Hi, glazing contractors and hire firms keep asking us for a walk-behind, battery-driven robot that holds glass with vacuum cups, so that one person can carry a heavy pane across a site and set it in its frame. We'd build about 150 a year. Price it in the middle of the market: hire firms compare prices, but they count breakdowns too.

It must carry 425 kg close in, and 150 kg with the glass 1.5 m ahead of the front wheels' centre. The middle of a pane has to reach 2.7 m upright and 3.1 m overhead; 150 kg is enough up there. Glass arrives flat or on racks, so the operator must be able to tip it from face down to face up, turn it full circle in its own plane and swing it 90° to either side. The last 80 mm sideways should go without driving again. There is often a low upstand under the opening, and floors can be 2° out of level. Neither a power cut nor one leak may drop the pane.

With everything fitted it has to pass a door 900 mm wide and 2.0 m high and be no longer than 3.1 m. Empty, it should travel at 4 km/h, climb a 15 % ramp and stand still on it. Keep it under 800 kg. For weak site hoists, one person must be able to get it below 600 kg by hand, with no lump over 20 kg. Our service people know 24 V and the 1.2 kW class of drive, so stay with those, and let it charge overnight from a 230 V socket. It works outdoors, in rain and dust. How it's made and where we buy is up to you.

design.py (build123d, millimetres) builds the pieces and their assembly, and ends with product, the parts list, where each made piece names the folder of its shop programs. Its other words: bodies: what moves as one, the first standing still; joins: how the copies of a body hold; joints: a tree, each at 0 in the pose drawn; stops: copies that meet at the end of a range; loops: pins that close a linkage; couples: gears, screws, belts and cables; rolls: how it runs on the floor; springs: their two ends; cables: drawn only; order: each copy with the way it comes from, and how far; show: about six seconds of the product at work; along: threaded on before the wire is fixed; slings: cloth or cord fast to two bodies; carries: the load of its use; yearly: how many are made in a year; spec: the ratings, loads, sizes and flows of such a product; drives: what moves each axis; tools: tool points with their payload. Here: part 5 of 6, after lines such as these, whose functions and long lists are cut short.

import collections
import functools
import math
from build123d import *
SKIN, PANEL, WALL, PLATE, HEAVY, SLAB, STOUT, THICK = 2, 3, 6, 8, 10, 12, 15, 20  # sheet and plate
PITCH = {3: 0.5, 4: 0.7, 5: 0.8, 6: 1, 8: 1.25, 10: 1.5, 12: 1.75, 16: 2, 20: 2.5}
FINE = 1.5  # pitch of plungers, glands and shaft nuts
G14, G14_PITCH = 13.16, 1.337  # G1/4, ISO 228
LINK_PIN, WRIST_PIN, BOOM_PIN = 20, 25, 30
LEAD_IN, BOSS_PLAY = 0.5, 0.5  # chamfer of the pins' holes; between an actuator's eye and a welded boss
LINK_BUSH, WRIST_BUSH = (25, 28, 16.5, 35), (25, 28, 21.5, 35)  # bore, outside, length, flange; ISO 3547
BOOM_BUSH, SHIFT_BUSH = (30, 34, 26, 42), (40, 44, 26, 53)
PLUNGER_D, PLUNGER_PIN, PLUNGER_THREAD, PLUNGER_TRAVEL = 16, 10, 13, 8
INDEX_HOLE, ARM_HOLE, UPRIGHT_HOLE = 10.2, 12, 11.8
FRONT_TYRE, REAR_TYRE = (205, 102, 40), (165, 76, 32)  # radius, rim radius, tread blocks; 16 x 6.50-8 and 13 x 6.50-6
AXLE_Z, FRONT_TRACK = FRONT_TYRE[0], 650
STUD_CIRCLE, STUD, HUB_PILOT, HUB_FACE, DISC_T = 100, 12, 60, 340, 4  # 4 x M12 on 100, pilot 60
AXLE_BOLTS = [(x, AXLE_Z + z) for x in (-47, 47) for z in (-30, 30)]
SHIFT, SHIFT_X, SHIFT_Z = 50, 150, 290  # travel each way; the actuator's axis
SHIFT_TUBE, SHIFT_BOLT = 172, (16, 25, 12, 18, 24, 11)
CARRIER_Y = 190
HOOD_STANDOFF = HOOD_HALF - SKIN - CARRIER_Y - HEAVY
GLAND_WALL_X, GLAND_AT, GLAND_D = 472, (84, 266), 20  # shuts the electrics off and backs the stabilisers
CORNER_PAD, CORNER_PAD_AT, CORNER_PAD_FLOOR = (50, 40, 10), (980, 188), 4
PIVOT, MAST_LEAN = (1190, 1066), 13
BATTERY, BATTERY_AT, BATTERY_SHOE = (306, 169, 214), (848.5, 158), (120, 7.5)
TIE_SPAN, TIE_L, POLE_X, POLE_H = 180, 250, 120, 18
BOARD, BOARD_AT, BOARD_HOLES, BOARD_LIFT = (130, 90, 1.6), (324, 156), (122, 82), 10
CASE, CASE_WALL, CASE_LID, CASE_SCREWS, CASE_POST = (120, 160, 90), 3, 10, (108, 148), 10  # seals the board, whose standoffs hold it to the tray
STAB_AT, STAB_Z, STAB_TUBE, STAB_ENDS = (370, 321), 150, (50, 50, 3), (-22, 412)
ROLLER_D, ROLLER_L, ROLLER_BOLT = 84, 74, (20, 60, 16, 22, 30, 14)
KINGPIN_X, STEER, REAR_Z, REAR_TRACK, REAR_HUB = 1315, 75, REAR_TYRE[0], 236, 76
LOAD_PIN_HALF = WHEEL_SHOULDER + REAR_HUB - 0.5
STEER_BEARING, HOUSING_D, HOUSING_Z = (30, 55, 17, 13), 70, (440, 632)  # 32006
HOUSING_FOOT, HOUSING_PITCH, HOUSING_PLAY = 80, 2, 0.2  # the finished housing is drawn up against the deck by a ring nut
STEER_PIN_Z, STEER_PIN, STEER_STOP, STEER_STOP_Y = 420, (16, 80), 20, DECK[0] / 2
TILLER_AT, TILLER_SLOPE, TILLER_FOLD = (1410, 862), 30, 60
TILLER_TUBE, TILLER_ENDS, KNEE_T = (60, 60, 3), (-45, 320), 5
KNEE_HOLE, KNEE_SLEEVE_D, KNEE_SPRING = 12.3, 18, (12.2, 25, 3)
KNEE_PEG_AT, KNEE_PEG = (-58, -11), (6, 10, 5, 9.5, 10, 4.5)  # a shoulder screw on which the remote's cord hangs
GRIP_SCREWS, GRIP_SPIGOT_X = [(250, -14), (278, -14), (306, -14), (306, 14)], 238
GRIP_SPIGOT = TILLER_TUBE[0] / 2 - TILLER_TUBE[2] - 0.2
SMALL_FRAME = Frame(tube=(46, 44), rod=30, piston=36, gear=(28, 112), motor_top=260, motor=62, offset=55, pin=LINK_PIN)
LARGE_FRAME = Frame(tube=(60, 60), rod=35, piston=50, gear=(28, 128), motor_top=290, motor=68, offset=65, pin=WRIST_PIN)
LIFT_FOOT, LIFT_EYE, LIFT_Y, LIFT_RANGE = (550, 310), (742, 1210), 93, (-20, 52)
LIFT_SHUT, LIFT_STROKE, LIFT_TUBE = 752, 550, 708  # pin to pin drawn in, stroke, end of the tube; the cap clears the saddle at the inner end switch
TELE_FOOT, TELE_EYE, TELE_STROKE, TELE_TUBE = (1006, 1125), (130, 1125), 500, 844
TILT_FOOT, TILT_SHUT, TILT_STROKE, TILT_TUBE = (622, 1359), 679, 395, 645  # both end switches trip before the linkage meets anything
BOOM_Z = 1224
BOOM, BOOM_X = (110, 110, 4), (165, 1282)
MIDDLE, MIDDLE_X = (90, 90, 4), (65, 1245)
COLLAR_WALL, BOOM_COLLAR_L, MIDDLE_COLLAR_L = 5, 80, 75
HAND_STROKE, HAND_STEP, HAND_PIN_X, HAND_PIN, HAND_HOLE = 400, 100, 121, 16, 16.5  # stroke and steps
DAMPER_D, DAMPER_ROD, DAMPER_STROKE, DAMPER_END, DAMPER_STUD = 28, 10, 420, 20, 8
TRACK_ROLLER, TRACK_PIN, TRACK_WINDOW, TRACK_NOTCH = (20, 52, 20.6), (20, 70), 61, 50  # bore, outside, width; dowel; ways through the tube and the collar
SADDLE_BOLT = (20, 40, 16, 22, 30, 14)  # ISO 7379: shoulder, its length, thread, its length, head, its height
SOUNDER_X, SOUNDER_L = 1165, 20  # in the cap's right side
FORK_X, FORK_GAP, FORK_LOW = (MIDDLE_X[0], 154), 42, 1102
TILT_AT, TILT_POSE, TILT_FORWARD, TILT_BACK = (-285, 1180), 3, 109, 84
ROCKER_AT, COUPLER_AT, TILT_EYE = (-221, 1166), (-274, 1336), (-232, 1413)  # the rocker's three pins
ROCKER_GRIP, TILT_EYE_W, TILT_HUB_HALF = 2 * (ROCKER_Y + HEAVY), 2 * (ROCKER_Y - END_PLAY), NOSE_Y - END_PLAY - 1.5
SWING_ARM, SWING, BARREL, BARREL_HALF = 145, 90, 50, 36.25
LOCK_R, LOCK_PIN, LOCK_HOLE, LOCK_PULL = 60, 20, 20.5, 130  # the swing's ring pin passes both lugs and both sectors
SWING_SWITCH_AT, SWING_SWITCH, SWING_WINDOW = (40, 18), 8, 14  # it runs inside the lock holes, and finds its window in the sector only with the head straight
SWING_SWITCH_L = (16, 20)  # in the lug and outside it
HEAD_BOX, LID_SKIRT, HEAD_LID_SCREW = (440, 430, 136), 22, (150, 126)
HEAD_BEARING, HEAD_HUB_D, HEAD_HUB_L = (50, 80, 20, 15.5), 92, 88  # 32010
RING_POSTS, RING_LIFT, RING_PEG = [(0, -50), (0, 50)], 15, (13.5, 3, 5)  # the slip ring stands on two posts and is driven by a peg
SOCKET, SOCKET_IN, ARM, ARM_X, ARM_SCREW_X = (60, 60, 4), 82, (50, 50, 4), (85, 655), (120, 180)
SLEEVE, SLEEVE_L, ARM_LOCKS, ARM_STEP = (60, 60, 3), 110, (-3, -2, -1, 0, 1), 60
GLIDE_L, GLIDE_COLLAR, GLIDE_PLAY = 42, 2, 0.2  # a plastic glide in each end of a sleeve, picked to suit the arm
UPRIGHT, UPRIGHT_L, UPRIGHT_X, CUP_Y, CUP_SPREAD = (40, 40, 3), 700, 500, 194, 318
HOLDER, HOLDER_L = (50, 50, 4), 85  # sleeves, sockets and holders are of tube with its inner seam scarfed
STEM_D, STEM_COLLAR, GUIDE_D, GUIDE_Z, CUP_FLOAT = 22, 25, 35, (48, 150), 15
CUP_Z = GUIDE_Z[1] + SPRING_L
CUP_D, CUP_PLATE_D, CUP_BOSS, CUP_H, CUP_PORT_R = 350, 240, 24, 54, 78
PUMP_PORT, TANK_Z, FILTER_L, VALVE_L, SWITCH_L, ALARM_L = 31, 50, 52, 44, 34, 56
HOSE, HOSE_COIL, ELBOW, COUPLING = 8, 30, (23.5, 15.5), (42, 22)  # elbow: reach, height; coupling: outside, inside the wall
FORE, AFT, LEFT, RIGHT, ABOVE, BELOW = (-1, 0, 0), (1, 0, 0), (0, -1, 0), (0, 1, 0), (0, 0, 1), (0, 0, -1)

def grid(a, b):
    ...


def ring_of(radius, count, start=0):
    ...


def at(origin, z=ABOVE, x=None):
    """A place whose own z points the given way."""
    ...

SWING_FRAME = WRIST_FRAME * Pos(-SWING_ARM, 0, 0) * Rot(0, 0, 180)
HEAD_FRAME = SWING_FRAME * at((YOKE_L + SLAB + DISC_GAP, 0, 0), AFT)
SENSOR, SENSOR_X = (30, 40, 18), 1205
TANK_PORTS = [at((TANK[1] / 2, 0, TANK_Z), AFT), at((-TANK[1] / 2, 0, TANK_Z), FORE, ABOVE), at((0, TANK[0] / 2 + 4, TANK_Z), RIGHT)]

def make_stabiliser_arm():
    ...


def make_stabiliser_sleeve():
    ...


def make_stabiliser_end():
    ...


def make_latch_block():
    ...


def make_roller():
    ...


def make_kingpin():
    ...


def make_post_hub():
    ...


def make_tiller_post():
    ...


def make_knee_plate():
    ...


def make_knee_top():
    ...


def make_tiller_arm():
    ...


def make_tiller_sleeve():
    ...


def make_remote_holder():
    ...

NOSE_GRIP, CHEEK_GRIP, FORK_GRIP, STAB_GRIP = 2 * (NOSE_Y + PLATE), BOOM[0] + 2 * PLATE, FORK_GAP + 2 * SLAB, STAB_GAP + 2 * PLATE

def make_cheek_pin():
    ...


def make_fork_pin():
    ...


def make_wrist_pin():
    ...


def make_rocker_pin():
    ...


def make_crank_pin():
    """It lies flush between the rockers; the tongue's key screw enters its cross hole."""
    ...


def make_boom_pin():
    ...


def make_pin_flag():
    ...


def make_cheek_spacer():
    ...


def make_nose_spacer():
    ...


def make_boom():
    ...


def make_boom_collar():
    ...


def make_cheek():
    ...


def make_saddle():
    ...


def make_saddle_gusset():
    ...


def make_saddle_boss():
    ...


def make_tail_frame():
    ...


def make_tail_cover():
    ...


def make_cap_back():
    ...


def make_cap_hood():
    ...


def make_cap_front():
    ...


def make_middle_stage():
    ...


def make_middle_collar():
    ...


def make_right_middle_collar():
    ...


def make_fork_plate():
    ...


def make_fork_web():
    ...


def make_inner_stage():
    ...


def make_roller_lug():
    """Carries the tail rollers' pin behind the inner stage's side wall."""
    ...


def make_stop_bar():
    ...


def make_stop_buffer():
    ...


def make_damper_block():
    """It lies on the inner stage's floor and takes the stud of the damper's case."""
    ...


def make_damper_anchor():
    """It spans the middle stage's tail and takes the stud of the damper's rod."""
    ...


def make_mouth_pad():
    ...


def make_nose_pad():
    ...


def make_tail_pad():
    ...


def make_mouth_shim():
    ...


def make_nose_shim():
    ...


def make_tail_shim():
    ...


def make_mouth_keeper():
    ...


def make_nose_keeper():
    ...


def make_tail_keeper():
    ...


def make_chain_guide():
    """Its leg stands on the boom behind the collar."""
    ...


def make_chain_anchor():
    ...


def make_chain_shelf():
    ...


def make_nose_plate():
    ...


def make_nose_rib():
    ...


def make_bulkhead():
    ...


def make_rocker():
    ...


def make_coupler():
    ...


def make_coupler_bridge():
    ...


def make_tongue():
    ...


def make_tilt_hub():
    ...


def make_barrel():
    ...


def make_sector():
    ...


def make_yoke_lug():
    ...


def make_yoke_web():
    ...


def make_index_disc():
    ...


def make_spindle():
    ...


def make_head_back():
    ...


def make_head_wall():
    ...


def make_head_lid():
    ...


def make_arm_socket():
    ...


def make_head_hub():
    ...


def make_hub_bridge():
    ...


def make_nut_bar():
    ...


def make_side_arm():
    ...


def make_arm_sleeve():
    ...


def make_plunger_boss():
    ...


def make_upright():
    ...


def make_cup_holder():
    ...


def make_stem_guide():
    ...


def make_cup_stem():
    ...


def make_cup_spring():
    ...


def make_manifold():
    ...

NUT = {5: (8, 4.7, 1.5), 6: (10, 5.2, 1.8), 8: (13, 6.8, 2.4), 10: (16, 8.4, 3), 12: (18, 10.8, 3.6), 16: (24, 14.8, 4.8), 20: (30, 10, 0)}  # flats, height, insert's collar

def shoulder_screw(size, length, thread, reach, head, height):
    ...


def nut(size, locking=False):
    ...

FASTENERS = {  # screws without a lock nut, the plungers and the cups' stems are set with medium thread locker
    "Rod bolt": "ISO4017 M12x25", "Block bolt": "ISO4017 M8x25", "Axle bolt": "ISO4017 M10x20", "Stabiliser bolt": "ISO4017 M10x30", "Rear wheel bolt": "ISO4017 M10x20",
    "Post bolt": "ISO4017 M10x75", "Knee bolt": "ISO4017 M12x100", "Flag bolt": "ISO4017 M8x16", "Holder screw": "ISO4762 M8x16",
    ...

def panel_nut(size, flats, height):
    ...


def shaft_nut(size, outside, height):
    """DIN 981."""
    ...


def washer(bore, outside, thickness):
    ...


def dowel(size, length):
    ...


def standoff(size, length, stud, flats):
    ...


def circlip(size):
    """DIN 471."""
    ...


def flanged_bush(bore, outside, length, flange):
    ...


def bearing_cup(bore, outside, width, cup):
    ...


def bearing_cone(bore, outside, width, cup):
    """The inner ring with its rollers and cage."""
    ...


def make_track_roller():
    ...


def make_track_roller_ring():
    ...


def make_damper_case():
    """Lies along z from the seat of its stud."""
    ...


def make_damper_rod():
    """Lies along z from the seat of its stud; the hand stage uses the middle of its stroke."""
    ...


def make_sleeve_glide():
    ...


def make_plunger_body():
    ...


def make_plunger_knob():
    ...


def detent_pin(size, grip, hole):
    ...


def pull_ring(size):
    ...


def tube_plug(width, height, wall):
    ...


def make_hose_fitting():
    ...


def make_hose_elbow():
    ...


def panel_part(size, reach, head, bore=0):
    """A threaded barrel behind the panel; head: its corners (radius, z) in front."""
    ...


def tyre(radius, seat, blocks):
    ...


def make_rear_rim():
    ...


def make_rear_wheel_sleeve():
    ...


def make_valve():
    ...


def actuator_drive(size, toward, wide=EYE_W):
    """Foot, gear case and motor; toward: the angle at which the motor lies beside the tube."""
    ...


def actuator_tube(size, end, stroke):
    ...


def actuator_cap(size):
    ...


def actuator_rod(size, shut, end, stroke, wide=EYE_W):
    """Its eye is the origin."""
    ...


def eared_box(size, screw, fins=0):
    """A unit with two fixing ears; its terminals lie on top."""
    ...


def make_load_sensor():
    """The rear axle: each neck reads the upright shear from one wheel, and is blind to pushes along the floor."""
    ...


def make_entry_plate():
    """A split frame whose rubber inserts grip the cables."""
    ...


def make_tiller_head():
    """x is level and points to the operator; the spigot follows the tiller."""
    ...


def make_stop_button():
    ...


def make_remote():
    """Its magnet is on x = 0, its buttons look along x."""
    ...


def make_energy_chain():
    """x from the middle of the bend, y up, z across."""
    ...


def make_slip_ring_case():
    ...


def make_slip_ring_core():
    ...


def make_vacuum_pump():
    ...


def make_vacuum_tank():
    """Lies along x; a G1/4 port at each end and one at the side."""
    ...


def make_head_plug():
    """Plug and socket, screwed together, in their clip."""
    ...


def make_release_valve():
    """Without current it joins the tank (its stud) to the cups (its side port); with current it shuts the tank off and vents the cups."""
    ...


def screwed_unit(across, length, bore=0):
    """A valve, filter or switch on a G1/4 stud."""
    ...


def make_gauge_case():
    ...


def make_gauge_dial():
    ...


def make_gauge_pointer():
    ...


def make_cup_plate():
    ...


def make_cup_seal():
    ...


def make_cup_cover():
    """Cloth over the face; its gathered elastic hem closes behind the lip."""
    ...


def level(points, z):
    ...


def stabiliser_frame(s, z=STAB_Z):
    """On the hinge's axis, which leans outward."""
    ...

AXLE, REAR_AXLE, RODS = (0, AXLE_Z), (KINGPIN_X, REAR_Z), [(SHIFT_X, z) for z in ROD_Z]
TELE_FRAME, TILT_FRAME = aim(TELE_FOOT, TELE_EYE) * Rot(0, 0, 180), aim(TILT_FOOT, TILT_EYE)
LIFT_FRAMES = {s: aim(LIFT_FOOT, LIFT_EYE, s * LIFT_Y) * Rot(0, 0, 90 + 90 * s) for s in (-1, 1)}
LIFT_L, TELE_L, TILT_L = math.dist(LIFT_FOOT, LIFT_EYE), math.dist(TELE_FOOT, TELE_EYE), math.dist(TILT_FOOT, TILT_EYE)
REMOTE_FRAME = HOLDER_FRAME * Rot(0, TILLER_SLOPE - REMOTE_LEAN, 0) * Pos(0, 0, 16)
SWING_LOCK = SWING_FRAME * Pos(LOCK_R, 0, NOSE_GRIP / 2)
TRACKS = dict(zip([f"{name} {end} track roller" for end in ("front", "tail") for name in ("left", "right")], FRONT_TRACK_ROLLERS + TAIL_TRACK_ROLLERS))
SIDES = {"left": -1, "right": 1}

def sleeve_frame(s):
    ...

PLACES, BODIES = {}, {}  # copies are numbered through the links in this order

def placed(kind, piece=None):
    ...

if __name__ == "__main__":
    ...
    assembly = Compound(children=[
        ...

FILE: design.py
        *placed("Entry plate", make_entry_plate()),  # Entry plate
        *placed("Entry screw"),  # Entry screw
        *placed("Stabiliser arm", make_stabiliser_arm()),  # Stabiliser arm
        *placed("Stabiliser sleeve", make_stabiliser_sleeve()),  # Stabiliser sleeve
        *placed("Stabiliser end", make_stabiliser_end()),  # Stabiliser end
        *placed("Latch block", make_latch_block()),  # Latch block
        *placed("Plunger body", make_plunger_body()),  # Plunger body
        *placed("Roller screw", shoulder_screw(*ROLLER_BOLT)),  # Roller screw
        *placed("Roller", make_roller()),  # Roller
        *placed("Plunger knob", make_plunger_knob()),  # Plunger knob
        *placed("Kingpin", make_kingpin()),  # Kingpin
        *placed("Load sensor", make_load_sensor()),  # Load sensor
        *placed("Axle key screw"),  # Axle key screw
        *placed("Steering dowel", dowel(*STEER_PIN)),  # Steering dowel
        *placed("Steering bearing cone", bearing_cone(*STEER_BEARING)),  # Steering bearing cone
        *placed("Kingpin nut", shaft_nut(30, 45, 7)),  # Kingpin nut
        *placed("Rear wheel sleeve", make_rear_wheel_sleeve()),  # Rear wheel sleeve
        *placed("Axle washer", washer(10.5, 30, 2.5)),  # Axle washer
        *placed("Rear wheel bolt"),  # Rear wheel bolt
        *placed("Post hub", make_post_hub()),  # Post hub
        *placed("Tiller post", make_tiller_post()),  # Tiller post
        *placed("Post bolt"),  # Post bolt
        *placed("Post nut"),  # Post nut
        *placed("Knee plate", make_knee_plate()),  # Knee plate
        *placed("Knee top", make_knee_top()),  # Knee top
        *placed("Cord peg", shoulder_screw(*KNEE_PEG)),  # Cord peg
        *placed("Knee spring", washer(*KNEE_SPRING)),  # Knee spring
        *placed("Knee washer", washer(13, 24, 2.5)),  # Knee washer
        *placed("Knee bolt"),  # Knee bolt
        *placed("Knee nut"),  # Knee nut
        *placed("Rear rim", make_rear_rim()),  # Rear rim
        *placed("Rear tyre", tyre(*REAR_TYRE)),  # Rear tyre
        *placed("Rear valve", make_valve()),  # Rear valve
        *placed("Tiller arm", make_tiller_arm()),  # Tiller arm

        *placed("Tiller head", make_tiller_head()),  # Tiller head
        *placed("Stop button", make_stop_button()),  # Stop button
        *placed("Grip screw"),  # Grip screw
        *placed("Remote holder", make_remote_holder()),  # Remote holder
        *placed("Tiller sleeve", make_tiller_sleeve()),  # Tiller sleeve
        *placed("Remote", make_remote()),  # Remote
        *placed("Remote stop button", make_stop_button()),  # Remote stop button
        *placed("Boom", make_boom()),  # Boom
        *placed("Boom collar", make_boom_collar()),  # Boom collar
        *placed("Cheek", make_cheek()),  # Cheek
        *placed("Saddle", make_saddle()),  # Saddle
        *placed("Saddle gusset", make_saddle_gusset()),  # Saddle gusset
        *placed("Saddle boss", make_saddle_boss()),  # Saddle boss
        *placed("Saddle screw", shoulder_screw(*SADDLE_BOLT)),  # Saddle screw
        *placed("Tail frame", make_tail_frame()),  # Tail frame
        *placed("Chain guide", make_chain_guide()),  # Chain guide
        *placed("Guide screw"),  # Guide screw
        *placed("Mouth shim", make_mouth_shim()),  # Mouth shim
        *placed("Mouth pad", make_mouth_pad()),  # Mouth pad
        *placed("Mouth keeper", make_mouth_keeper()),  # Mouth keeper
        *placed("Pad screw"),  # Pad screw
        *placed("Boom pin", make_boom_pin()),  # Boom pin
        *placed("Pin flag", make_pin_flag()),  # Pin flag
        *placed("Flag bolt"),  # Flag bolt
        *placed("Cheek pin", make_cheek_pin()),  # Cheek pin
        *placed("Cheek spacer", make_cheek_spacer()),  # Cheek spacer
        *placed("Inclinometer", eared_box(SENSOR, 4)),  # Inclinometer
        *placed("Inclinometer screw"),  # Inclinometer screw
        *placed("Tail cover", make_tail_cover()),  # Tail cover
        *placed("Cap back", make_cap_back()),  # Cap back
        *placed("Cap hood", make_cap_hood()),  # Cap hood
        *placed("Cap front", make_cap_front()),  # Cap front
        *placed("Tail screw"),  # Tail screw
        *placed("Warning lamp", panel_part(16, 24, [(9, 0), (9, 2), (6, 2), (4, 4.5)])),  # Warning lamp
        *placed("Cable gland", panel_part(16, 8, [(10.5, 0), (10.5, 6), (9, 6), (9.5, 18, 3), (6, 23)], 8.2)),  # Cable gland
        *placed("Sounder", panel_part(16, SOUNDER_L, [(10, 0), (10, 5, 1), (4, 6)])),  # Sounder
        *placed("Lock nut", panel_nut(16, 19, 2.8)),  # Lock nut
        *placed("Chain anchor", make_chain_anchor()),  # Chain anchor
        *placed("Anchor screw"),  # Anchor screw
        *placed("Energy chain", make_energy_chain()),  # Energy chain
        *placed("Chain screw"),  # Chain screw
        *placed("Chain nut"),  # Chain nut
        *placed("Lift actuator drive", actuator_drive(SMALL_FRAME, -90)),  # Lift actuator drive
        *placed("Lift actuator tube", actuator_tube(SMALL_FRAME, LIFT_TUBE, LIFT_STROKE)),  # Lift actuator tube
        *placed("Lift actuator cap", actuator_cap(SMALL_FRAME)),  # Lift actuator cap
        *placed("Lift actuator rod", actuator_rod(SMALL_FRAME, LIFT_SHUT, LIFT_TUBE, LIFT_STROKE)),  # Lift actuator rod
        *placed("Middle stage", make_middle_stage()),  # Middle stage
        *placed("Middle collar", make_middle_collar()),  # Middle collar
        *placed("Right middle collar", make_right_middle_collar()),  # Right middle collar
        *placed("Fork plate", make_fork_plate()),  # Fork plate
        *placed("Fork web", make_fork_web()),  # Fork web
        *placed("Fork pin", make_fork_pin()),  # Fork pin
        *placed("Track pin", dowel(*TRACK_PIN)),  # Track pin
        *placed("Track roller ring", make_track_roller_ring()),  # Track roller ring
        *placed("Track roller", make_track_roller()),  # Track roller
        *placed("Damper anchor", make_damper_anchor()),  # Damper anchor
        *placed("Damper rod", make_damper_rod()),  # Damper rod
        *placed("Damper nut"),  # Damper nut
        *placed("Tail keeper", make_tail_keeper()),  # Tail keeper
        *placed("Tail shim", make_tail_shim()),  # Tail shim
        *placed("Tail pad", make_tail_pad()),  # Tail pad
        *placed("Tail pad screw"),  # Tail pad screw
        *placed("Nose shim", make_nose_shim()),  # Nose shim
        *placed("Nose pad", make_nose_pad()),  # Nose pad
        *placed("Nose keeper", make_nose_keeper()),  # Nose keeper
        *placed("Telescope actuator drive", actuator_drive(SMALL_FRAME, 0)),  # Telescope actuator drive
        *placed("Telescope actuator tube", actuator_tube(SMALL_FRAME, TELE_TUBE, TELE_STROKE)),  # Telescope actuator tube
        *placed("Telescope actuator cap", actuator_cap(SMALL_FRAME)),  # Telescope actuator cap
        *placed("Telescope actuator rod", actuator_rod(SMALL_FRAME, TELE_L, TELE_TUBE, TELE_STROKE, FORK_GAP - 2 * BOSS_PLAY)),  # Telescope actuator rod
        *placed("Stage pin", detent_pin(HAND_PIN, MIDDLE[0] + 2 * COLLAR_WALL, HAND_HOLE)),  # Stage pin
        *placed("Stage pin ring", pull_ring(HAND_PIN)),  # Stage pin ring
        *placed("Inner stage", make_inner_stage()),  # Inner stage
        *placed("Bulkhead", make_bulkhead()),  # Bulkhead
        *placed("Nose plate", make_nose_plate()),  # Nose plate
        *placed("Chain shelf", make_chain_shelf()),  # Chain shelf
        *placed("Shelf screw"),  # Shelf screw
        *placed("Head plug", make_head_plug()),  # Head plug
        *placed("Clip screw"),  # Clip screw
        *placed("Nose rib", make_nose_rib()),  # Nose rib
        *placed("Roller lug", make_roller_lug()),  # Roller lug
        *placed("Stop buffer", make_stop_buffer()),  # Stop buffer
        *placed("Stop bar", make_stop_bar()),  # Stop bar
        *placed("Damper block", make_damper_block()),  # Damper block
        *placed("Damper screw"),  # Damper screw
        *placed("Damper case", make_damper_case()),  # Damper case
        *placed("Nose spacer", make_nose_spacer()),  # Nose spacer
        *placed("Wrist pin", make_wrist_pin()),  # Wrist pin
        *placed("Wrist circlip", circlip(WRIST_PIN)),  # Wrist circlip
        *placed("Tilt actuator drive", actuator_drive(LARGE_FRAME, 0, TILT_EYE_W)),  # Tilt actuator drive
        *placed("Tilt actuator tube", actuator_tube(LARGE_FRAME, TILT_TUBE, TILT_STROKE)),  # Tilt actuator tube
        *placed("Tilt actuator cap", actuator_cap(LARGE_FRAME)),  # Tilt actuator cap
        *placed("Tilt actuator rod", actuator_rod(LARGE_FRAME, TILT_SHUT, TILT_TUBE, TILT_STROKE, TILT_EYE_W)),  # Tilt actuator rod
        *placed("Rocker", make_rocker()),  # Rocker
        *placed("Rocker pin", make_rocker_pin()),  # Rocker pin
        *placed("Coupler", make_coupler()),  # Coupler
        *placed("Coupler bridge", make_coupler_bridge()),  # Coupler bridge
        *placed("Link bush", flanged_bush(*LINK_BUSH)),  # Link bush
        *placed("Tongue", make_tongue()),  # Tongue
        *placed("Tilt hub", make_tilt_hub()),  # Tilt hub
        *placed("Barrel", make_barrel()),  # Barrel
        *placed("Sector", make_sector()),  # Sector
        *placed("Wrist bush", flanged_bush(*WRIST_BUSH)),  # Wrist bush
        *placed("Crank pin", make_crank_pin()),  # Crank pin
        *placed("Crank key screw"),  # Crank key screw
        *placed("Yoke lug", make_yoke_lug()),  # Yoke lug
        *placed("Yoke web", make_yoke_web()),  # Yoke web
        *placed("Index disc", make_index_disc()),  # Index disc
        *placed("Spindle", make_spindle()),  # Spindle
        *placed("Head bearing cone", bearing_cone(*HEAD_BEARING)),  # Head bearing cone
        *placed("Spindle nut", shaft_nut(HEAD_BEARING[0], 70, 11)),  # Spindle nut
        *placed("Swing switch", panel_part(SWING_SWITCH, SWING_SWITCH_L[0], [(6.5, 0), (6.5, 4), (4, 4), (4, 16), (3, SWING_SWITCH_L[1])])),  # Swing switch
        *placed("Swing lock pin", detent_pin(LOCK_PIN, NOSE_GRIP, LOCK_HOLE)),  # Swing lock pin
        *placed("Swing lock ring", pull_ring(LOCK_PIN)),  # Swing lock ring
        *placed("Slip ring core", make_slip_ring_core()),  # Slip ring core
        *placed("Head back", make_head_back()),  # Head back
        *placed("Head wall", make_head_wall()),  # Head wall
        *placed("Arm socket", make_arm_socket()),  # Arm socket
        *placed("Side arm", make_side_arm()),  # Side arm
        *placed("Arm screw"),  # Arm screw
        *placed("Arm plug", tube_plug(*ARM)),  # Arm plug
        *placed("Head hub", make_head_hub()),  # Head hub
        *placed("Hub screw"),  # Hub screw
        *placed("Hub bridge", make_hub_bridge()),  # Hub bridge
        *placed("Nut bar", make_nut_bar()),  # Nut bar
        *placed("Head bearing cup", bearing_cup(*HEAD_BEARING)),  # Head bearing cup
        *placed("Ring standoff", standoff(4, RING_LIFT, 8, 7)),  # Ring standoff
        *placed("Slip ring case", make_slip_ring_case()),  # Slip ring case
        *placed("Ring screw"),  # Ring screw
        *placed("Vacuum pump", make_vacuum_pump()),  # Vacuum pump
        *placed("Vacuum tank", make_vacuum_tank()),  # Vacuum tank
        *placed("Pump screw"),  # Pump screw
        *placed("Check valve", make_hose_elbow()),  # Check valve
        *placed("Vacuum filter", screwed_unit(26, FILTER_L, 6)),  # Vacuum filter
        *placed("Manifold", make_manifold()),  # Manifold
        *placed("Manifold screw"),  # Manifold screw
        *placed("Hose elbow", make_hose_elbow()),  # Hose elbow
        *placed("Hose fitting", make_hose_fitting()),  # Hose fitting
        *placed("Vacuum switch", screwed_unit(24, SWITCH_L)),  # Vacuum switch
        *placed("Vacuum alarm", screwed_unit(28, ALARM_L)),  # Vacuum alarm
        *placed("Grip switch", screwed_unit(24, SWITCH_L)),  # Grip switch
        *placed("Release valve", make_release_valve()),  # Release valve
        *placed("Green gauge", make_gauge_case()),  # Green gauge
        *placed("Red gauge", make_gauge_case()),  # Red gauge
        *placed("Gauge dial", make_gauge_dial()),  # Gauge dial
        *placed("Gauge pointer", make_gauge_pointer()),  # Gauge pointer
        *placed("Gauge screw"),  # Gauge screw
        *placed("Hose coupling", panel_part(16, COUPLING[1] + PANEL, [(11, 0), (11, 6), (8, 6), (8, 10), (11.5, 10), (11.5, 28, 1), (7, 30), (7, COUPLING[0])], HOSE + 0.2)),  # Hose coupling
        *placed("Head lid", make_head_lid()),  # Head lid
        *placed("Head lid screw"),  # Head lid screw
        *placed("Arm sleeve", make_arm_sleeve()),  # Arm sleeve
        *placed("Sleeve glide", make_sleeve_glide()),  # Sleeve glide
        *placed("Plunger boss", make_plunger_boss()),  # Plunger boss
        *placed("Upright", make_upright()),  # Upright
        *placed("Upright plug", tube_plug(*UPRIGHT)),  # Upright plug
        *placed("Cup holder", make_cup_holder()),  # Cup holder
        *placed("Stem guide", make_stem_guide()),  # Stem guide
        *placed("Holder nut"),  # Holder nut
        *placed("Holder screw"),  # Holder screw
        *placed("Cup spring", make_cup_spring()),  # Cup spring
        *placed("Holder pin", detent_pin(PLUNGER_PIN, HOLDER[0], INDEX_HOLE)),  # Holder pin
        *placed("Holder pin ring", pull_ring(PLUNGER_PIN)),  # Holder pin ring
        *placed("Cup stem", make_cup_stem()),  # Cup stem
        *placed("Stem nut", nut(20)),  # Stem nut
        *placed("Cup plate", make_cup_plate()),  # Cup plate
        *placed("Cup seal", make_cup_seal()),  # Cup seal
        *placed("Cup cover", make_cup_cover()),  # Cup cover
        *placed("Cup elbow", make_hose_elbow()),  # Cup elbow
    ])


# ================================================================ the product
def named(text):
    """The copies in a list such as "Mast, Spine 1, Link pin 3-4"; a name without numbers stands for all its copies."""
    copies = []
    for item in text.split(", "):
        kind, _, span = item.rpartition(" ") if item[-1].isdigit() else (item, "", f"1-{len(PLACES[item])}")
        first, _, last = span.partition("-")
        copies += [f"{kind}-{k}" for k in range(int(first), int(last or first) + 1)]
    return copies


def place_of(copy):
    kind, _, number = copy.rpartition("-")
    return PLACES[kind][int(number) - 1]


def spot(frame, *point):
    return [round(v, 3) for v in (frame * Pos(*point)).position]


def way(frame, direction=ABOVE):
    return [round(v, 5) for v in (frame * Pos(*direction)).position - frame.position]


def made(material, finish, kinds):
    return {kind: {"folder": kind.lower().replace(" ", "_"), "material": material, "finish": finish} for kind in kinds.split(", ")}


def bought(kinds, name, material, finish, grams, *threads):
    return {kind: {"bought": name, "material": material, "finish": finish, "grams": grams, **({"threads": list(threads)} if threads else {})} for kind in kinds.split(", ")}


def thread(male, size, start, end, pitch=None, frame=Location()):
    return {"male": male, "d": size, "pitch": pitch or PITCH[size], "from": spot(frame, 0, 0, start), "to": spot(frame, 0, 0, end)}


def actuator(kind, name, drive, tube=1500, rod=1600):
    return {**bought(f"{kind} actuator drive", name, "aluminium A380", BLACK, drive), **bought(f"{kind} actuator tube", name, "aluminium 6063-T6", "aluminium", tube),
            **bought(f"{kind} actuator cap", name, "PA6-GF30", BLACK, 30), **bought(f"{kind} actuator rod", name, "stainless steel 304", "chrome", rod)}


def shoulder(kind, bolt, grams):
    return bought(kind, f"hexagon socket shoulder screw {bolt[0]} x {bolt[1]}, M{bolt[2]}, ISO 7379, 12.9", "alloy steel 12.9", "blackened steel", grams, thread(True, bolt[2], 0, -bolt[3]))


def bush(kind, size, grams):
    return bought(kind, "flanged composite bush {} x {} x {}, flange {}".format(*size), "mild steel strip with sintered bronze and PTFE lining", "tin-plated steel", grams)


def post(kind, size, length, stud, grams):
    return bought(kind, f"male-female hexagon standoff M{size} x {length} + {stud}", "brass", "nickel", grams, thread(True, size, 0, -stud), thread(False, size, length, length - 2 * size - 1))


RED, GREY, ZINC, BLACK, SILVER = "#b01e24 paint", "#41464e paint", "zinc steel", "black plastic", "#b9bbbe paint"
S235, S355, DC01 = "mild steel S235", "structural steel S355", "steel DC01"
ALLOY = "alloy steel 42CrMo4"  # bought quenched and tempered
STRONG_PLATE = "wear steel 450 HB"
TRANSAXLE = "transaxle gear motor 24 V 1.2 kW, 32:1, for 1600 kg, with differential, 8 N m spring brake and Hall encoder"
FRONT_WHEEL, REAR_WHEEL = "turf wheel 16 x 6.50-8, 10 ply, 800 kg at 6 km/h, on a four-stud rim", "turf wheel 13 x 6.50-6, 300 kg at 6 km/h, with sealed ball bearings, bore 20"
SHIFTER = "electric linear actuator 24 V, 5000 N, 5 mm/s, stroke 100, self-locking, with Hall sensor and end switches"
PLUNGER = "index plunger M16x1.5, short body, pin 10, travel 8, with rest position"
TILLER_HEAD = "tiller head 24 V with throttle, belly switch and emergency stop"
PENDANT = "wired remote control 24 V with emergency stop, suck and release selector, guarded release button on a contact of its own, and 100 N magnet"
TRACK, LOCKING_PIN = "sealed double-row track roller LR5204, 20 x 52 x 20.6", "detent pin 20 x 106 with ring, hardened stainless"
DAMPER = "hydraulic damper 10/28, stroke 420, both ways in any position, 900 N at 0.1 m/s, with a long rod and M8 studs"
BOARD_BOX = "sealed case 160 x 120 x 90, IP66, with a gasket in its lid, supplied with its cut-outs"
SLIP_RING, CUP = "capsule slip ring, 12 ways, 24 V 5 A, with flange", "vacuum cup 350 mm, M16 mount, G1/4 port"
GAUGE, ISOLATOR = "panel vacuum gauge 63, -1 to 0 bar, with front flange and hose stem", "battery isolator switch 24 V 250 A"
SMALL_TAPER, LARGE_TAPER = "sealed taper roller bearing 32006, 30 x 55 x 17", "sealed taper roller bearing 32010, 50 x 80 x 20"
PIPE = thread(True, G14, 0, -7, G14_PITCH)

PIECES = {
    **made(S235, RED, "Front tie, Spine tie, Cross wall, Gland wall, Battery shoe, Mast top, Mast hatch, Deck end, Saddle, Saddle gusset, Tail frame, Tail cover, Cap back, Chain guide, Chain anchor, Chain shelf"),
    **made(S355, RED, "Tub, Spine, Foot lug, Bush tube, Mast, Foot spacer, Mast boss, Deck, Steering stop, Ballast boss, Boom, Boom collar, Cheek, Cheek spacer, Saddle boss, Middle stage, Middle collar, "
                      "Right middle collar, Fork plate, Fork web, Inner stage, Roller lug, Bulkhead, Nose plate, Nose spacer, Nose rib, Tail keeper, Stop bar, Damper anchor"),
    **made(DC01, RED, "Cap hood, Cap front, Head lid, Kick plate"),
    **made(DC01, GREY, "Hood skin, Hood side, Left mudguard, Right mudguard, Bay wall, Bay back, Sill, Bay rim, Bay lid, Left box wall, Right box wall, Left box top, Right box top, "
                       "Left console side, Right console side, Console top, Head wall"),
    **made(S235, GREY, "Console rail, Ballast plate, Ballast face, Knee plate, Knee top, Remote holder"),
    **made(S355, GREY, "Carrier plate, Post hub, Tiller post, Tiller arm, Tiller sleeve, Head back, Arm socket, Hub bridge"),
    **made(S235, ZINC, "Battery bar, Stabiliser base, Stabiliser front, Stabiliser stop, Stabiliser end, Latch block, Pin flag, Nut bar, Damper block"),
    **made(S355, ZINC, "Shift block, Kingpin housing, Head hub, Stabiliser fork, Upper stabiliser fork, Stabiliser arm, Stabiliser sleeve, Boom pin, Coupler, Coupler bridge, Tilt hub, Barrel, Sector, "
                       "Yoke lug, Yoke web, Index disc, Spindle, Side arm, Arm sleeve, Plunger boss, Upright, Cup holder, Stem guide, Mouth keeper, Nose keeper"),
    **made(STRONG_PLATE, ZINC, "Rocker, Tongue"),
    **made(ALLOY, GREY, "Kingpin"),
    **made(ALLOY, ZINC, "Link pin, Cheek pin, Fork pin, Stabiliser pin, Wrist pin, Rocker pin, Crank pin, Cup stem"),
    **made("aluminium 5052-H32", "aluminium", "Tray"),
    **made("hardened shaft steel", "chrome", "Shift rod"),
    **made("acetal (POM)", "white plastic", "Roller, Mouth pad, Nose pad, Tail pad"),
    **made("rubber", "black rubber", "Stop buffer"),
    **made("foam", "black rubber", "Lid gasket"),
    **made("aluminium 6061-T6", "aluminium", "Manifold"),
    **made("stainless steel 304", "stainless steel", "Cup spring, Mouth shim, Nose shim, Tail shim"),
    **made("FR4", "green plastic", "Logic board"),
    **{kind: {"bought": name, "finish": ZINC} for kind, name in FASTENERS.items()},
    "Knee washer": {"bought": "ISO7089 M12"},
    **{kind: {"bought": FASTENERS[kind], "finish": "steel"} for kind in ("Weld nut", "Holder nut")},
    **bought("Steering dowel", "hardened dowel {} m6 x {}, ISO 8734".format(*STEER_PIN), "bearing steel 100Cr6", "ground steel", 125),
    **bought("Track pin", "hardened dowel {} m6 x {}, ISO 8734".format(*TRACK_PIN), "bearing steel 100Cr6", "ground steel", 171),
    **bought("Track roller", TRACK, "bearing steel 100Cr6", "ground steel", 165), **bought("Track roller ring", TRACK, "bearing steel 100Cr6", "ground steel", 85),
    **bought("Damper case", DAMPER, S235, "black paint", 780, thread(True, DAMPER_STUD, 0, -12)), **bought("Damper rod", DAMPER, "steel C45", "chrome", 470, thread(True, DAMPER_STUD, 0, -20)),
    **bought("Stem nut", "thin hexagon nut M20x1.5, ISO 8675", ZINC, ZINC, 35, thread(False, 20, 0, NUT[20][1], FINE)),
    # the disc springs are drawn flat
    **bought("Knee spring", "two nested disc springs DIN 2093 A 25, together 5.8 kN", "spring steel", "blackened spring steel", 9),
    **bought("Earth washer", "serrated lock washer DIN 6798 A 6.4", "stainless steel 304", "stainless steel", 0.4),
    **bought("Earth lug", "ring terminal M6 for 2.5 mm2, DIN 46234", "brass", "nickel", 2),
    **bought("Rod washer", "large washer ISO7093 M12, 37 x 3", ZINC, ZINC, 22),
    **bought("Axle washer", "large washer ISO7093 M10, 30 x 2.5", ZINC, ZINC, 12),
    **bought("Lid spacer", "heavy washer DIN 7349 M5, 15 x 2", ZINC, ZINC, 2.4),
    **bought("Hub washer", "hub washer M16, 50 x 4", ZINC, ZINC, 55),
    **shoulder("Shift screw", SHIFT_BOLT, 40), **shoulder("Roller screw", ROLLER_BOLT, 248), **shoulder("Saddle screw", SADDLE_BOLT, 200), **shoulder("Cord peg", KNEE_PEG, 6),
    **post("Hood standoff", 6, HOOD_STANDOFF, 10, 14), **post("Board standoff", 3, BOARD_LIFT, 8, 2), **post("Ring standoff", 4, RING_LIFT, 8, 5),
    **bush("Shift bush", SHIFT_BUSH, 62), **bush("Boom bush", BOOM_BUSH, 45), **bush("Link bush", LINK_BUSH, 20), **bush("Wrist bush", WRIST_BUSH, 25),
    **bought("Circlip", "shaft circlip DIN 471 20 x 1.2, groove 19 x 1.3", "spring steel", "blackened spring steel", 1.3),
    **bought("Wrist circlip", "shaft circlip DIN 471 25 x 1.2, groove 23.9 x 1.3", "spring steel", "blackened spring steel", 1.9),
    **bought("Steering bearing cup", SMALL_TAPER, "bearing steel 100Cr6", "ground steel", 52), **bought("Steering bearing cone", SMALL_TAPER, "bearing steel 100Cr6", "ground steel", 118),
    **bought("Head bearing cup", LARGE_TAPER, "bearing steel 100Cr6", "ground steel", 115), **bought("Head bearing cone", LARGE_TAPER, "bearing steel 100Cr6", "ground steel", 255),
    **bought("Kingpin nut", "self-locking slotted nut KM6, M30x1.5", ZINC, ZINC, 43, thread(False, 30, 0, 7, FINE)),
    **bought("Spindle nut", "self-locking slotted nut KM10, M50x1.5", ZINC, ZINC, 148, thread(False, HEAD_BEARING[0], 0, 11, FINE)),
    **bought("Housing nut", "self-locking slotted nut KM14, M70x2", ZINC, ZINC, 245, thread(False, HOUSING_D, 0, 12, HOUSING_PITCH)),
    **bought("Swing lock pin", LOCKING_PIN, "stainless steel 17-4PH", "stainless steel", 335), **bought("Swing lock ring", LOCKING_PIN, "stainless steel 304", "stainless steel", 10),
    **bought("Sleeve glide", "telescope glide for 50 square tube in 60 x 60 x 3", "acetal (POM) with PTFE", BLACK, 26),
    **bought("Plunger body", PLUNGER, ZINC, ZINC, 26, thread(True, PLUNGER_D, 0, -PLUNGER_THREAD, FINE)),
    **bought("Plunger knob", PLUNGER, "steel pin, blackened, with a pa6 knob", "black", 32),
    **bought("Stage pin", "detent pin 16 x 100 with ring, stainless", "stainless steel 304", "stainless steel", 200),
    **bought("Stage pin ring", "detent pin 16 x 100 with ring, stainless", "stainless steel 304", "stainless steel", 5),
    **bought("Holder pin", "detent pin 10 x 50 with ring, stainless", "stainless steel 304", "stainless steel", 43),
    **bought("Holder pin ring", "detent pin 10 x 50 with ring, stainless", "stainless steel 304", "stainless steel", 1.3),
    **bought("Arm plug", "tube end plug for 50 x 50 x 4", "polyethylene", BLACK, 14),
    **bought("Upright plug", "tube end plug for 40 x 40 x 3", "polyethylene", BLACK, 9),
    **bought("Grommet", "cable grommet 16 x 22 for a 5 mm wall", "rubber EPDM", "black rubber", 4),
    **bought("Window guard", "open grommet 74 x 80 for an 8 mm wall", "rubber EPDM", "black rubber", 14),
    **bought("Hole plug", "hole plug 16 mm", "polyethylene", BLACK, 1),
    **bought("Transaxle case", TRANSAXLE, "aluminium A356", "black paint", 26000,
             *[thread(False, 10, CARRIER_Y, CARRIER_Y - SLAB, frame=at((x, z - AXLE_Z, 0), (0, 0, s))) for x, z in AXLE_BOLTS for s in (-1, 1)]),
    **bought("Axle shaft", TRANSAXLE, ALLOY, ZINC, 2500, thread(True, 16, HUB_FACE + 14, HUB_FACE + 42),
             *[thread(True, STUD, HUB_FACE, HUB_FACE + 22, frame=place) for place in level(ring_of(STUD_CIRCLE / 2, 4, 45), 0)]),
    **bought("Front rim", FRONT_WHEEL, DC01, SILVER, 3100), **bought("Front tyre", FRONT_WHEEL, "rubber", "black rubber", 4200), **bought("Front valve", FRONT_WHEEL, "rubber", "black rubber", 10),
    **bought("Rear rim", REAR_WHEEL, DC01, SILVER, 2400), **bought("Rear tyre", REAR_WHEEL, "rubber", "black rubber", 3000), **bought("Rear valve", REAR_WHEEL, "rubber", "black rubber", 10),
    **bought("Rear wheel sleeve", REAR_WHEEL, "bearing steel 100Cr6", "ground steel", 350),
    **bought("Shift actuator case", SHIFTER, "aluminium A380", BLACK, 2600), **bought("Shift actuator rod", SHIFTER, "stainless steel 304", "chrome", 300),
    **actuator("Lift", "electric linear actuator 24 V 25 A, 15000 N, 8 mm/s, stroke 550, with brake, Hall sensor and end switches", 4600),
    **actuator("Telescope", "electric linear actuator 24 V 25 A, 10000 N, 12 mm/s, stroke 500, with brake, Hall sensor and end switches", 4600),
    **actuator("Tilt", "electric ball-screw linear actuator 24 V 25 A, 30000 N, 6 mm/s, stroke 395, with brake, Hall sensor and end switches", 7000, 3000, 2900),
    **bought("Battery", "AGM battery 12 V 90 Ah", "lead-acid in PP", "dark grey plastic", 27000, *[thread(False, 8, 0, -14, frame=Pos(x, 0, BATTERY[2] + POLE_H)) for x in (-POLE_X, POLE_X)]),
    **bought("Pole fuse", "twin battery terminal fuse block, M8, with fuses of 150 A and 30 A", "PBT-GF30", BLACK, 110, thread(True, 8, 0, -12)),
    **bought("Traction controller", "traction controller 24 V 200 A, IP65, with CAN, braking ramps and delayed brake output", "aluminium", "black paint", 1100),
    **bought("Charger", "battery charger 230 V to 24 V 12 A, double insulated, IP65, with an interlock contact that opens on mains", "aluminium", "aluminium", 1600),
    **bought("Motor driver", "reversing motor driver 24 V 30 A with CAN, brake output, Hall and end switch inputs and current limit", "aluminium", "black paint", 130),
    **bought("Contactor", "main contactor 24 V 150 A with mirror contact", "PBT-GF30", BLACK, 380),
    **bought("Main fuse", "fuse 125 A in its holder", "PBT-GF30", BLACK, 90),
    **bought("Minus bar", "bus bar 150 A with cover", "PBT-GF30", BLACK, 80),
    **bought("Driver fuses", "covered fuse block with four fuses of 30 A and one of 10 A", "PBT-GF30", BLACK, 90),
    **bought("Standing fuses", "covered fuse block with a fuse of 10 A", "PBT-GF30", BLACK, 60),
    **bought("Load sensor", "two-channel load pin 25 x 311 with journals of 20, 2 x 5 kN, 24 V, CAN, IP67, M10 in each end", "stainless steel 17-4PH", "stainless steel", 920,
             *[thread(False, 10, LOAD_PIN_HALF, LOAD_PIN_HALF - 22, frame=at((0, 0, 0), (0, 0, s))) for s in (-1, 1)]),
    **bought("Swing switch", "inductive switch M8x1, 24 V, normally closed, with its lock nut", "stainless steel 304", "stainless steel", 12, thread(True, SWING_SWITCH, 0, -SWING_SWITCH_L[0], 1)),
    **bought("Inclinometer", "two-axis inclinometer 24 V", "potted board", BLACK, 50),
    **bought("Isolator", ISOLATOR, "PA6-GF30", BLACK, 220, thread(True, 25, 0, -20, FINE)), **bought("Isolator knob", ISOLATOR, "PA6", "#d4202a plastic", 30),
    **bought("Battery meter", "battery and hour meter 24 V, 52 mm", "ABS", BLACK, 80, thread(True, 52, 0, -20, FINE)),
    **bought("Remote socket", "circular connector 12 ways, M25 panel socket with its plug", "PA6", BLACK, 70, thread(True, 25, 0, -20, FINE)),
    **bought("Mains inlet", "mains inlet 230 V, 3-pole (2P+E), with 4 A fuse and cap, M32", "PA6", BLACK, 60, thread(True, 32, 0, -20, FINE)),
    **bought("Warning lamp", "red LED warning light 24 V 0.5 W, M16x1.5", "PC", "red plastic", 22, thread(True, 16, 0, -24, FINE)),
    **bought("Sounder", "piezo buzzer 24 V 15 mA, 90 dB, IP67, M16x1.5", "ABS", BLACK, 12, thread(True, 16, 0, -SOUNDER_L, FINE)),
    **bought("Cable gland", "one-piece cable gland M16x1.5 for cable of 5 to 10 mm", "PA6", "light grey", 6, thread(True, 16, 0, -8, FINE)),
    **bought("Power gland", "one-piece cable gland M20x1.5 for cable of 8 to 13 mm", "PA6", "light grey", 10, thread(True, GLAND_D, 0, -9, FINE)),
    **bought("Lock nut", "hex lock nut M16x1.5, 19 across flats, 2.8 high", "brass", "nickel", 3, thread(False, 16, 0, 2.8, FINE)),
    **bought("Panel nut", "hex lock nut M25x1.5, 30 across flats, 3.5 high", "brass", "nickel", 9, thread(False, 25, 0, 3.5, FINE)),
    **bought("Inlet nut", "hex lock nut M32x1.5, 36 across flats, 4 high", "brass", "nickel", 11, thread(False, 32, 0, 4, FINE)),
    **bought("Meter nut", "lock ring M52x1.5", "PA6", BLACK, 6, thread(False, 52, 0, 5, FINE)),
    **bought("Entry plate", "cable entry frame with four rubber inserts", "PA6", BLACK, 130),
    **bought("Lead frame", "cable entry frame with four rubber inserts", "PA6", BLACK, 110),
    **bought("Case entry", "cable entry frame with gasket and ten rubber inserts, IP66", "PA6", BLACK, 110),
    **bought("Board case", BOARD_BOX, "PC", "light grey", 230, *[thread(False, 4, 0, -12, frame=place) for place in level(grid(*CASE_SCREWS), CASE[2] - CASE_LID)]),
    **bought("Case lid", BOARD_BOX, "PC", "light grey", 85),
    **bought("Corner pad", "rubber buffer {} x {} x {} with a sunk steel washer for M6".format(*CORNER_PAD), "rubber", "black rubber", 25),
    **bought("Energy chain", "energy chain 30 x 36, bend radius 51, with end brackets", "PA6-GF30", BLACK, 1000),
    **bought("Canister", "document canister with screw cap", "HDPE", "#24262a plastic", 420),
    **bought("Tiller head", TILLER_HEAD, "PA6-GF30", "#2c2e32 plastic", 1900,
             *[thread(False, 6, 0, -14, frame=Rot(0, -TILLER_SLOPE, 0) * at((x - TILLER_ENDS[1], s * GRIP_SPIGOT, up), (0, s, 0))) for x, up in GRIP_SCREWS for s in (-1, 1)]),
    **bought("Stop button", TILLER_HEAD, "PA6", "#d4202a plastic", 15),
    **bought("Remote", PENDANT, "ABS", BLACK, 480), **bought("Remote stop button", PENDANT, "PA6", "#d4202a plastic", 15),
    **bought("Slip ring case", SLIP_RING, "aluminium", "black paint", 50), **bought("Slip ring core", SLIP_RING, "PBT-GF30", BLACK, 15),
    **bought("Vacuum pump", "diaphragm vacuum pump 24 V 40 W, 20 l/min", "aluminium", "aluminium", 650),
    **bought("Vacuum tank", "vacuum reserve tank 0.8 l, three G1/4 ports", "aluminium", "aluminium", 620, *[thread(False, G14, 0, -8, G14_PITCH, port) for port in TANK_PORTS]),
    **bought("Check valve", "check valve elbow G1/4, 8 mm tube", "brass", "nickel", 25, PIPE),
    **bought("Hose elbow, Cup elbow", "push-in elbow G1/4, 8 mm tube", "brass", "nickel", 22, PIPE),
    **bought("Hose fitting", "push-in pneumatic fitting G1/4, 8 mm tube, straight", "brass", "nickel", 22, PIPE),
    **bought("Vacuum filter", "vacuum line filter G1/4, 40 um, with a water trap that works in any position, 8 mm tube", "PA6", "white plastic", 30, PIPE),
    **bought("Vacuum switch", "vacuum switch G1/4, 24 V, set to -0.7 bar", "brass", "brass", 70, PIPE),
    **bought("Grip switch", "vacuum switch G1/4, 24 V, set to -0.6 bar", "brass", "brass", 70, PIPE),
    **bought("Vacuum alarm", "low-vacuum and power-loss alarm G1/4, 24 V, set to -0.6 bar, with buzzer, latching arming input, and a standby cell that it charges and reports on a ready contact",
             "ABS", BLACK, 80, PIPE),
    **bought("Release valve", "3/2 solenoid vacuum valve G1/4, 24 V 5 W, 8 mm tube, open to the tank without current", "brass", BLACK, 130, PIPE),
    **bought("Hose coupling", "bulkhead quick coupling M16x1.5 with plug, 8 mm tube", "brass", "nickel", 75, thread(True, 16, 0, -15, FINE)),
    **bought("Head plug", "keyed in-line connector pair, 14-pole, 4 A, IP67, with mounting clip", "PA6", "#0d6a50 plastic", 45),
    **bought("Green gauge", GAUGE, S235, "#1f8a55 paint", 130), **bought("Red gauge", GAUGE, S235, "#d4202a paint", 130),
    **bought("Gauge dial", GAUGE, "aluminium", "white paint", 4), **bought("Gauge pointer", GAUGE, "aluminium", "black paint", 0.4),
    **bought("Cup plate", CUP, "aluminium 6061-T6", "aluminium", 1350, thread(False, 16, 0, 23), thread(False, G14, CUP_BOSS, CUP_BOSS + 10, G14_PITCH, Pos(CUP_PORT_R, 0, 0))),
    **bought("Cup seal", CUP, "rubber EPDM", "black rubber", 1100),
    **bought("Cup cover", "cup cover 350 mm with elastic hem", "fabric", "#dc2f3a fabric", 60),
}

PIECES["Cup stem"]["threads"] = [thread(True, 16, 4, 20), thread(True, 20, GUIDE_Z[0] - CUP_Z - 2.5, GUIDE_Z[0] - CUP_Z - 12, FINE)]


def joined(how, base, others):
    """Each of the others to the one base."""
    return [[named(base)[0], copy, how] for copy in named(others)]


def in_turn(how, firsts, seconds):
    """The copies of two lists, one to one."""
    return [[a, b, how] for a, b in zip(named(firsts), named(seconds), strict=True)]


JOINS = [  # welds are MAG fillets, stitched on the covers
    *joined("weld", "Hood skin", "Hood side"), *in_turn("weld", "Hood side", "Left mudguard, Right mudguard"),
    *joined("weld", "Tub", "Spine, Front tie, Spine tie, Cross wall, Gland wall, Battery shoe, Foot lug"),
    *joined("weld", "Spine 1", "Front tie, Spine tie, Bush tube, Mast, Foot spacer 1, Gland wall 1, Cross wall 1, Cross wall 3, Cross wall 5"),
    *joined("weld", "Spine 2", "Front tie, Spine tie, Bush tube, Mast, Foot spacer 2, Gland wall 2, Cross wall 2, Cross wall 4, Cross wall 6"),
    *joined("weld", "Mast", "Mast top, Mast boss, Deck"),
    *joined("weld", "Deck", "Deck end, Ballast boss, Steering stop"),
    *[join for k in (1, 2) for fork in ("Stabiliser fork", "Upper stabiliser fork")
      for join in joined("weld", f"{fork} {k}", f"Stabiliser base {k}, Stabiliser front {k}, Stabiliser stop {2 * k - 1}-{2 * k}")],
    *in_turn("weld", "Stabiliser arm, Stabiliser arm, Stabiliser arm", "Stabiliser sleeve, Stabiliser end, Latch block"),
    *joined("weld", "Bay wall", "Bay back, Sill, Bay rim"), *joined("weld", "Bay back", "Sill, Bay rim, Weld nut 9-10"), *joined("weld", "Bay rim", "Weld nut 1-6"), *joined("weld", "Left box top", "Weld nut 7-8"),
    *in_turn("weld", "Left box wall, Right box wall", "Left box top, Right box top"), *joined("weld", "Console top", "Console rail"),
    *joined("weld", "Tiller post", "Post hub, Knee plate, Knee top"), *joined("weld", "Knee top", "Knee plate"), *joined("weld", "Tiller arm", "Tiller sleeve, Remote holder"),
    *joined("weld", "Boom", "Boom collar, Cheek, Saddle, Saddle gusset, Saddle boss, Tail frame"), *joined("weld", "Saddle", "Saddle gusset"), *joined("weld", "Boom collar 1", "Boom collar 2"),
    *joined("weld", "Boom pin", "Pin flag"), *joined("weld", "Cap hood", "Cap front, Cap back"),
    *joined("weld", "Middle collar", "Right middle collar, Middle stage, Fork plate 1, Fork web"), *joined("weld", "Right middle collar", "Middle stage, Fork plate 2, Fork web"),
    *joined("weld", "Fork web", "Fork plate"), *in_turn("weld", "Cheek, Nose plate", "Cheek spacer, Nose spacer"),
    *joined("weld", "Middle stage", "Tail keeper, Damper anchor"), *joined("glue", "Inner stage", "Stop buffer"), *joined("glue", "Bay rim", "Lid gasket"),
    *joined("weld", "Inner stage", "Bulkhead, Roller lug, Stop bar"), *joined("weld", "Nose plate 1", "Bulkhead, Nose rib 1"), *joined("weld", "Nose plate 2", "Bulkhead, Nose rib 2"),
    *joined("weld", "Coupler bridge", "Coupler"), *joined("weld", "Tilt hub 1", "Rocker"), *joined("weld", "Tongue", "Tilt hub 2, Barrel, Sector"), *joined("weld", "Barrel", "Sector"),
    *joined("weld", "Index disc", "Yoke lug, Yoke web, Spindle"), *joined("weld", "Yoke lug 1", "Yoke web"), *joined("weld", "Yoke lug 2", "Yoke web"),
    *joined("weld", "Head back", "Head wall, Arm socket"), *joined("weld", "Hub bridge", "Arm socket"), *in_turn("weld", "Head wall, Head wall 1", "Arm socket, Head wall 2"),
    *joined("weld", "Head wall 1", "Weld nut 11-12"), *joined("weld", "Head wall 2", "Weld nut 13-14"),
    *in_turn("weld", "Side arm, Arm sleeve, Arm sleeve, Cup holder, Cup holder", "Nut bar, Upright, Plunger boss, Stem guide, Holder nut"),
    *in_turn("press", "Bush tube, Bush tube, Mast boss, Mast boss", "Shift bush, Boom bush"), *joined("press", "Kingpin housing", "Steering bearing cup"),
    *joined("press", "Kingpin", "Steering dowel, Steering bearing cone 1"), *joined("press", "Head hub", "Head bearing cup"), *joined("press", "Spindle", "Head bearing cone 1, Slip ring core"),
    *in_turn("press", "Coupler 1, Coupler 1, Coupler 2, Coupler 2", "Link bush"), *joined("press", "Tilt hub 1", "Wrist bush 1-2"), *joined("press", "Tilt hub 2", "Wrist bush 3-4"),
    *joined("press", "Barrel", "Wrist bush 5-6"), *joined("press", "Track pin 1", "Fork plate, Track roller ring 1-2"), *joined("press", "Track pin 2", "Roller lug, Track roller ring 3-4"),
    *in_turn("press", "Foot lug, Upper stabiliser fork, Cheek 1, Fork plate 1, Yoke lug 2", "Link pin, Stabiliser pin, Cheek pin, Fork pin, Wrist pin 4"),
    *joined("press", "Nose plate 1", "Wrist pin 1-3"), *joined("press", "Rocker 1", "Rocker pin"), *joined("press", "Arm sleeve 1", "Sleeve glide 1-2"), *joined("press", "Arm sleeve 2", "Sleeve glide 3-4"),
    *in_turn("press", "Side arm, Upright 1, Upright 1, Upright 2, Upright 2", "Arm plug, Upright plug"),
    *in_turn("press", "Green gauge, Red gauge, Gauge dial", "Gauge dial, Gauge pointer"),  # the gauges come whole, and their pointers turn
    *in_turn("clamp", "Cup seal", "Cup cover"),  # the covers hold by their elastic hems, and are pulled off before a pane is lifted
    *in_turn("snap", "Bay rim, Mast", "Hole plug, Grommet"), *joined("snap", "Spine 1", "Window guard 1-2"), *joined("snap", "Spine 2", "Window guard 3-4"),
    *in_turn("snap", "Link pin, Stabiliser pin, Cheek pin, Fork pin, Wrist pin 1-3, Rocker pin, Wrist pin 4", "Circlip, Wrist circlip"),
]


def joint(name, kind, base, moves, point, axis, span=None, **more):
    return {"name": name, "type": kind, "on": base, "moves": moves, "at": list(point), "axis": list(axis), **({"range": list(span)} if span else {}), **more}


def hinge_across(name, base, moves, point, y=0, span=None, **more):
    return joint(name, "hinge", base, moves, (point[0], y, point[1]), RIGHT, span, **more)


def rod_slide(name, frame, length, shut, stroke):
    return joint(f"{name} stroke", "slide", f"{name} case", f"{name} rod", spot(frame, 0, 0, length), way(frame), (round(shut - length, 2), round(shut + stroke - length, 2)))


def stop(name, value, first, second):
    return {"joint": name, "at": value, "between": [first, second]}


LOCKS = {"left latch": "left stabiliser", "right latch": "right stabiliser", "rotation lock": "yoke", "left arm lock": "left arm", "right arm lock": "right arm"}
ARM_TRAVEL = [end + SLEEVE_L / 2 + GLIDE_COLLAR - UPRIGHT_X for end in (HEAD_BOX[0] / 2, ARM_X[1])]
# a holder is pinned at either of two holes, or slid off its upright; its few millimetres inward, until the cups meet, are left out
HOLDER_TRAVEL, PIN_PULL = (0, (UPRIGHT_L + HOLDER_L) / 2 - CUP_Y), 62
JOINTS = [
    *[hinge_across(f"{name} front wheel", "axle", f"{name} front wheel", AXLE, s * FRONT_TRACK / 2) for name, s in SIDES.items()],
    joint("side shift", "slide", "axle", "chassis", (SHIFT_X, 0, SHIFT_Z), RIGHT, (-SHIFT, SHIFT)),
    joint("steering", "hinge", "chassis", "steering", (KINGPIN_X, 0, sum(HOUSING_Z) / 2), ABOVE, (-STEER, STEER)),
    *[hinge_across(f"{name} rear wheel", "steering", f"{name} rear wheel", REAR_AXLE, s * REAR_TRACK / 2) for name, s in SIDES.items()],
    joint("tiller fold", "hinge", "steering", "tiller", (TILLER_AT[0], 0, TILLER_AT[1]), LEFT, (0, TILLER_FOLD), holds_by=["Knee plate-1", "Tiller arm-1"]),
    # the remote hangs on its magnet, and may be pulled off any way
    joint("remote", "slide", "tiller", "remote", spot(REMOTE_FRAME, 0, 0, 30), LEFT, (0, 200), loose=True, holds_by=["Remote-1", "Remote holder-1"]),
    *[joint(f"{name} stabiliser", "hinge", "chassis", f"{name} stabiliser", (STAB_AT[0], s * STAB_AT[1], STAB_Z), way(stabiliser_frame(s), (0, 0, s)), (0, 90), after={f"{name} latch": PLUNGER_TRAVEL},
            holds_by=[f"Plunger knob-{k}", f"Upper stabiliser fork-{k}"]) for k, (name, s) in enumerate(SIDES.items(), 1)],
    *[joint(f"{name} roller", "hinge", f"{name} stabiliser", f"{name} roller", spot(roller, 0, 0, 30), AFT) for name, roller in zip(SIDES, PLACES["Roller"])],
    hinge_across("lift", "chassis", "boom", PIVOT, 0, LIFT_RANGE),
    *[hinge_across(f"{name} lift foot", "chassis", f"{name} lift case", LIFT_FOOT, s * LIFT_Y) for name, s in SIDES.items()],
    *[rod_slide(f"{name} lift", LIFT_FRAMES[s], LIFT_L, LIFT_SHUT, LIFT_STROKE) for name, s in SIDES.items()],
    joint("telescope", "slide", "boom", "middle stage", (BOOM_X[0], 0, BOOM_Z), FORE, (0, TELE_STROKE)),
    hinge_across("telescope foot", "boom", "telescope case", TELE_FOOT),
    rod_slide("telescope", TELE_FRAME, TELE_L, TELE_L, TELE_STROKE),
    joint("stage pin", "slide", "middle stage", "stage pin", (HAND_PIN_X, 0, BOOM_Z), LEFT, (0, 120), comes_out=True, holds_by=["Stage pin-1", "Right middle collar-1"]),
    joint("hand stage", "slide", "middle stage", "nose", (MIDDLE_X[0], 0, BOOM_Z), FORE, (0, HAND_STROKE), after={"stage pin": 120}, holds_by=["Stage pin-1", "Inner stage-1"]),
    *[joint(name, "hinge", "middle stage" if "front" in name else "nose", name, spot(place, 0, 0, 0), RIGHT) for name, place in TRACKS.items()],
    hinge_across("tilt", "nose", "knuckle", TILT_AT, 0, (-TILT_FORWARD - TILT_POSE, TILT_BACK - TILT_POSE)),
    hinge_across("rocker", "nose", "rocker", ROCKER_AT),
    hinge_across("coupler", "rocker", "coupler", COUPLER_AT),
    hinge_across("tilt foot", "nose", "tilt case", TILT_FOOT),
    rod_slide("tilt", TILT_FRAME, TILT_L, TILT_SHUT, TILT_STROKE),
    joint("swing", "hinge", "knuckle", "yoke", spot(SWING_FRAME, 0, 0, 0), way(SWING_FRAME), (-SWING, SWING), after={"swing lock": LOCK_PULL}, holds_by=["Swing lock pin-1", "Sector-2"]),
    joint("swing lock", "slide", "yoke", "swing lock", spot(SWING_LOCK, 0, 0, 0), way(SWING_LOCK), (0, LOCK_PULL), comes_out=True, holds_by=["Swing lock pin-1", "Yoke lug-1"]),
    joint("rotation", "hinge", "yoke", "head", spot(HEAD_FRAME, 0, 0, HEAD_HUB_L / 2), way(HEAD_FRAME), after={"rotation lock": PLUNGER_TRAVEL}, holds_by=["Plunger knob-3", "Head back-1"]),
    *[joint(f"{name} arm", "slide", "head", f"{name} arm", spot(sleeve_frame(s), 0, 0, 0), way(sleeve_frame(s)), ARM_TRAVEL, comes_out=True, after={f"{name} arm lock": PLUNGER_TRAVEL},
            holds_by=[f"Plunger knob-{k + 4}", f"Side arm-{k + 1}"]) for k, (name, s) in enumerate(SIDES.items())],
    *[joint(name, "slide", base, name, spot(place, 0, 0, 0), way(place), (0, PLUNGER_TRAVEL), holds_by=[f"Plunger knob-{k}", f"Plunger body-{k}"])
      for k, ((name, base), place) in enumerate(zip(LOCKS.items(), PLACES["Plunger knob"]), 1)],
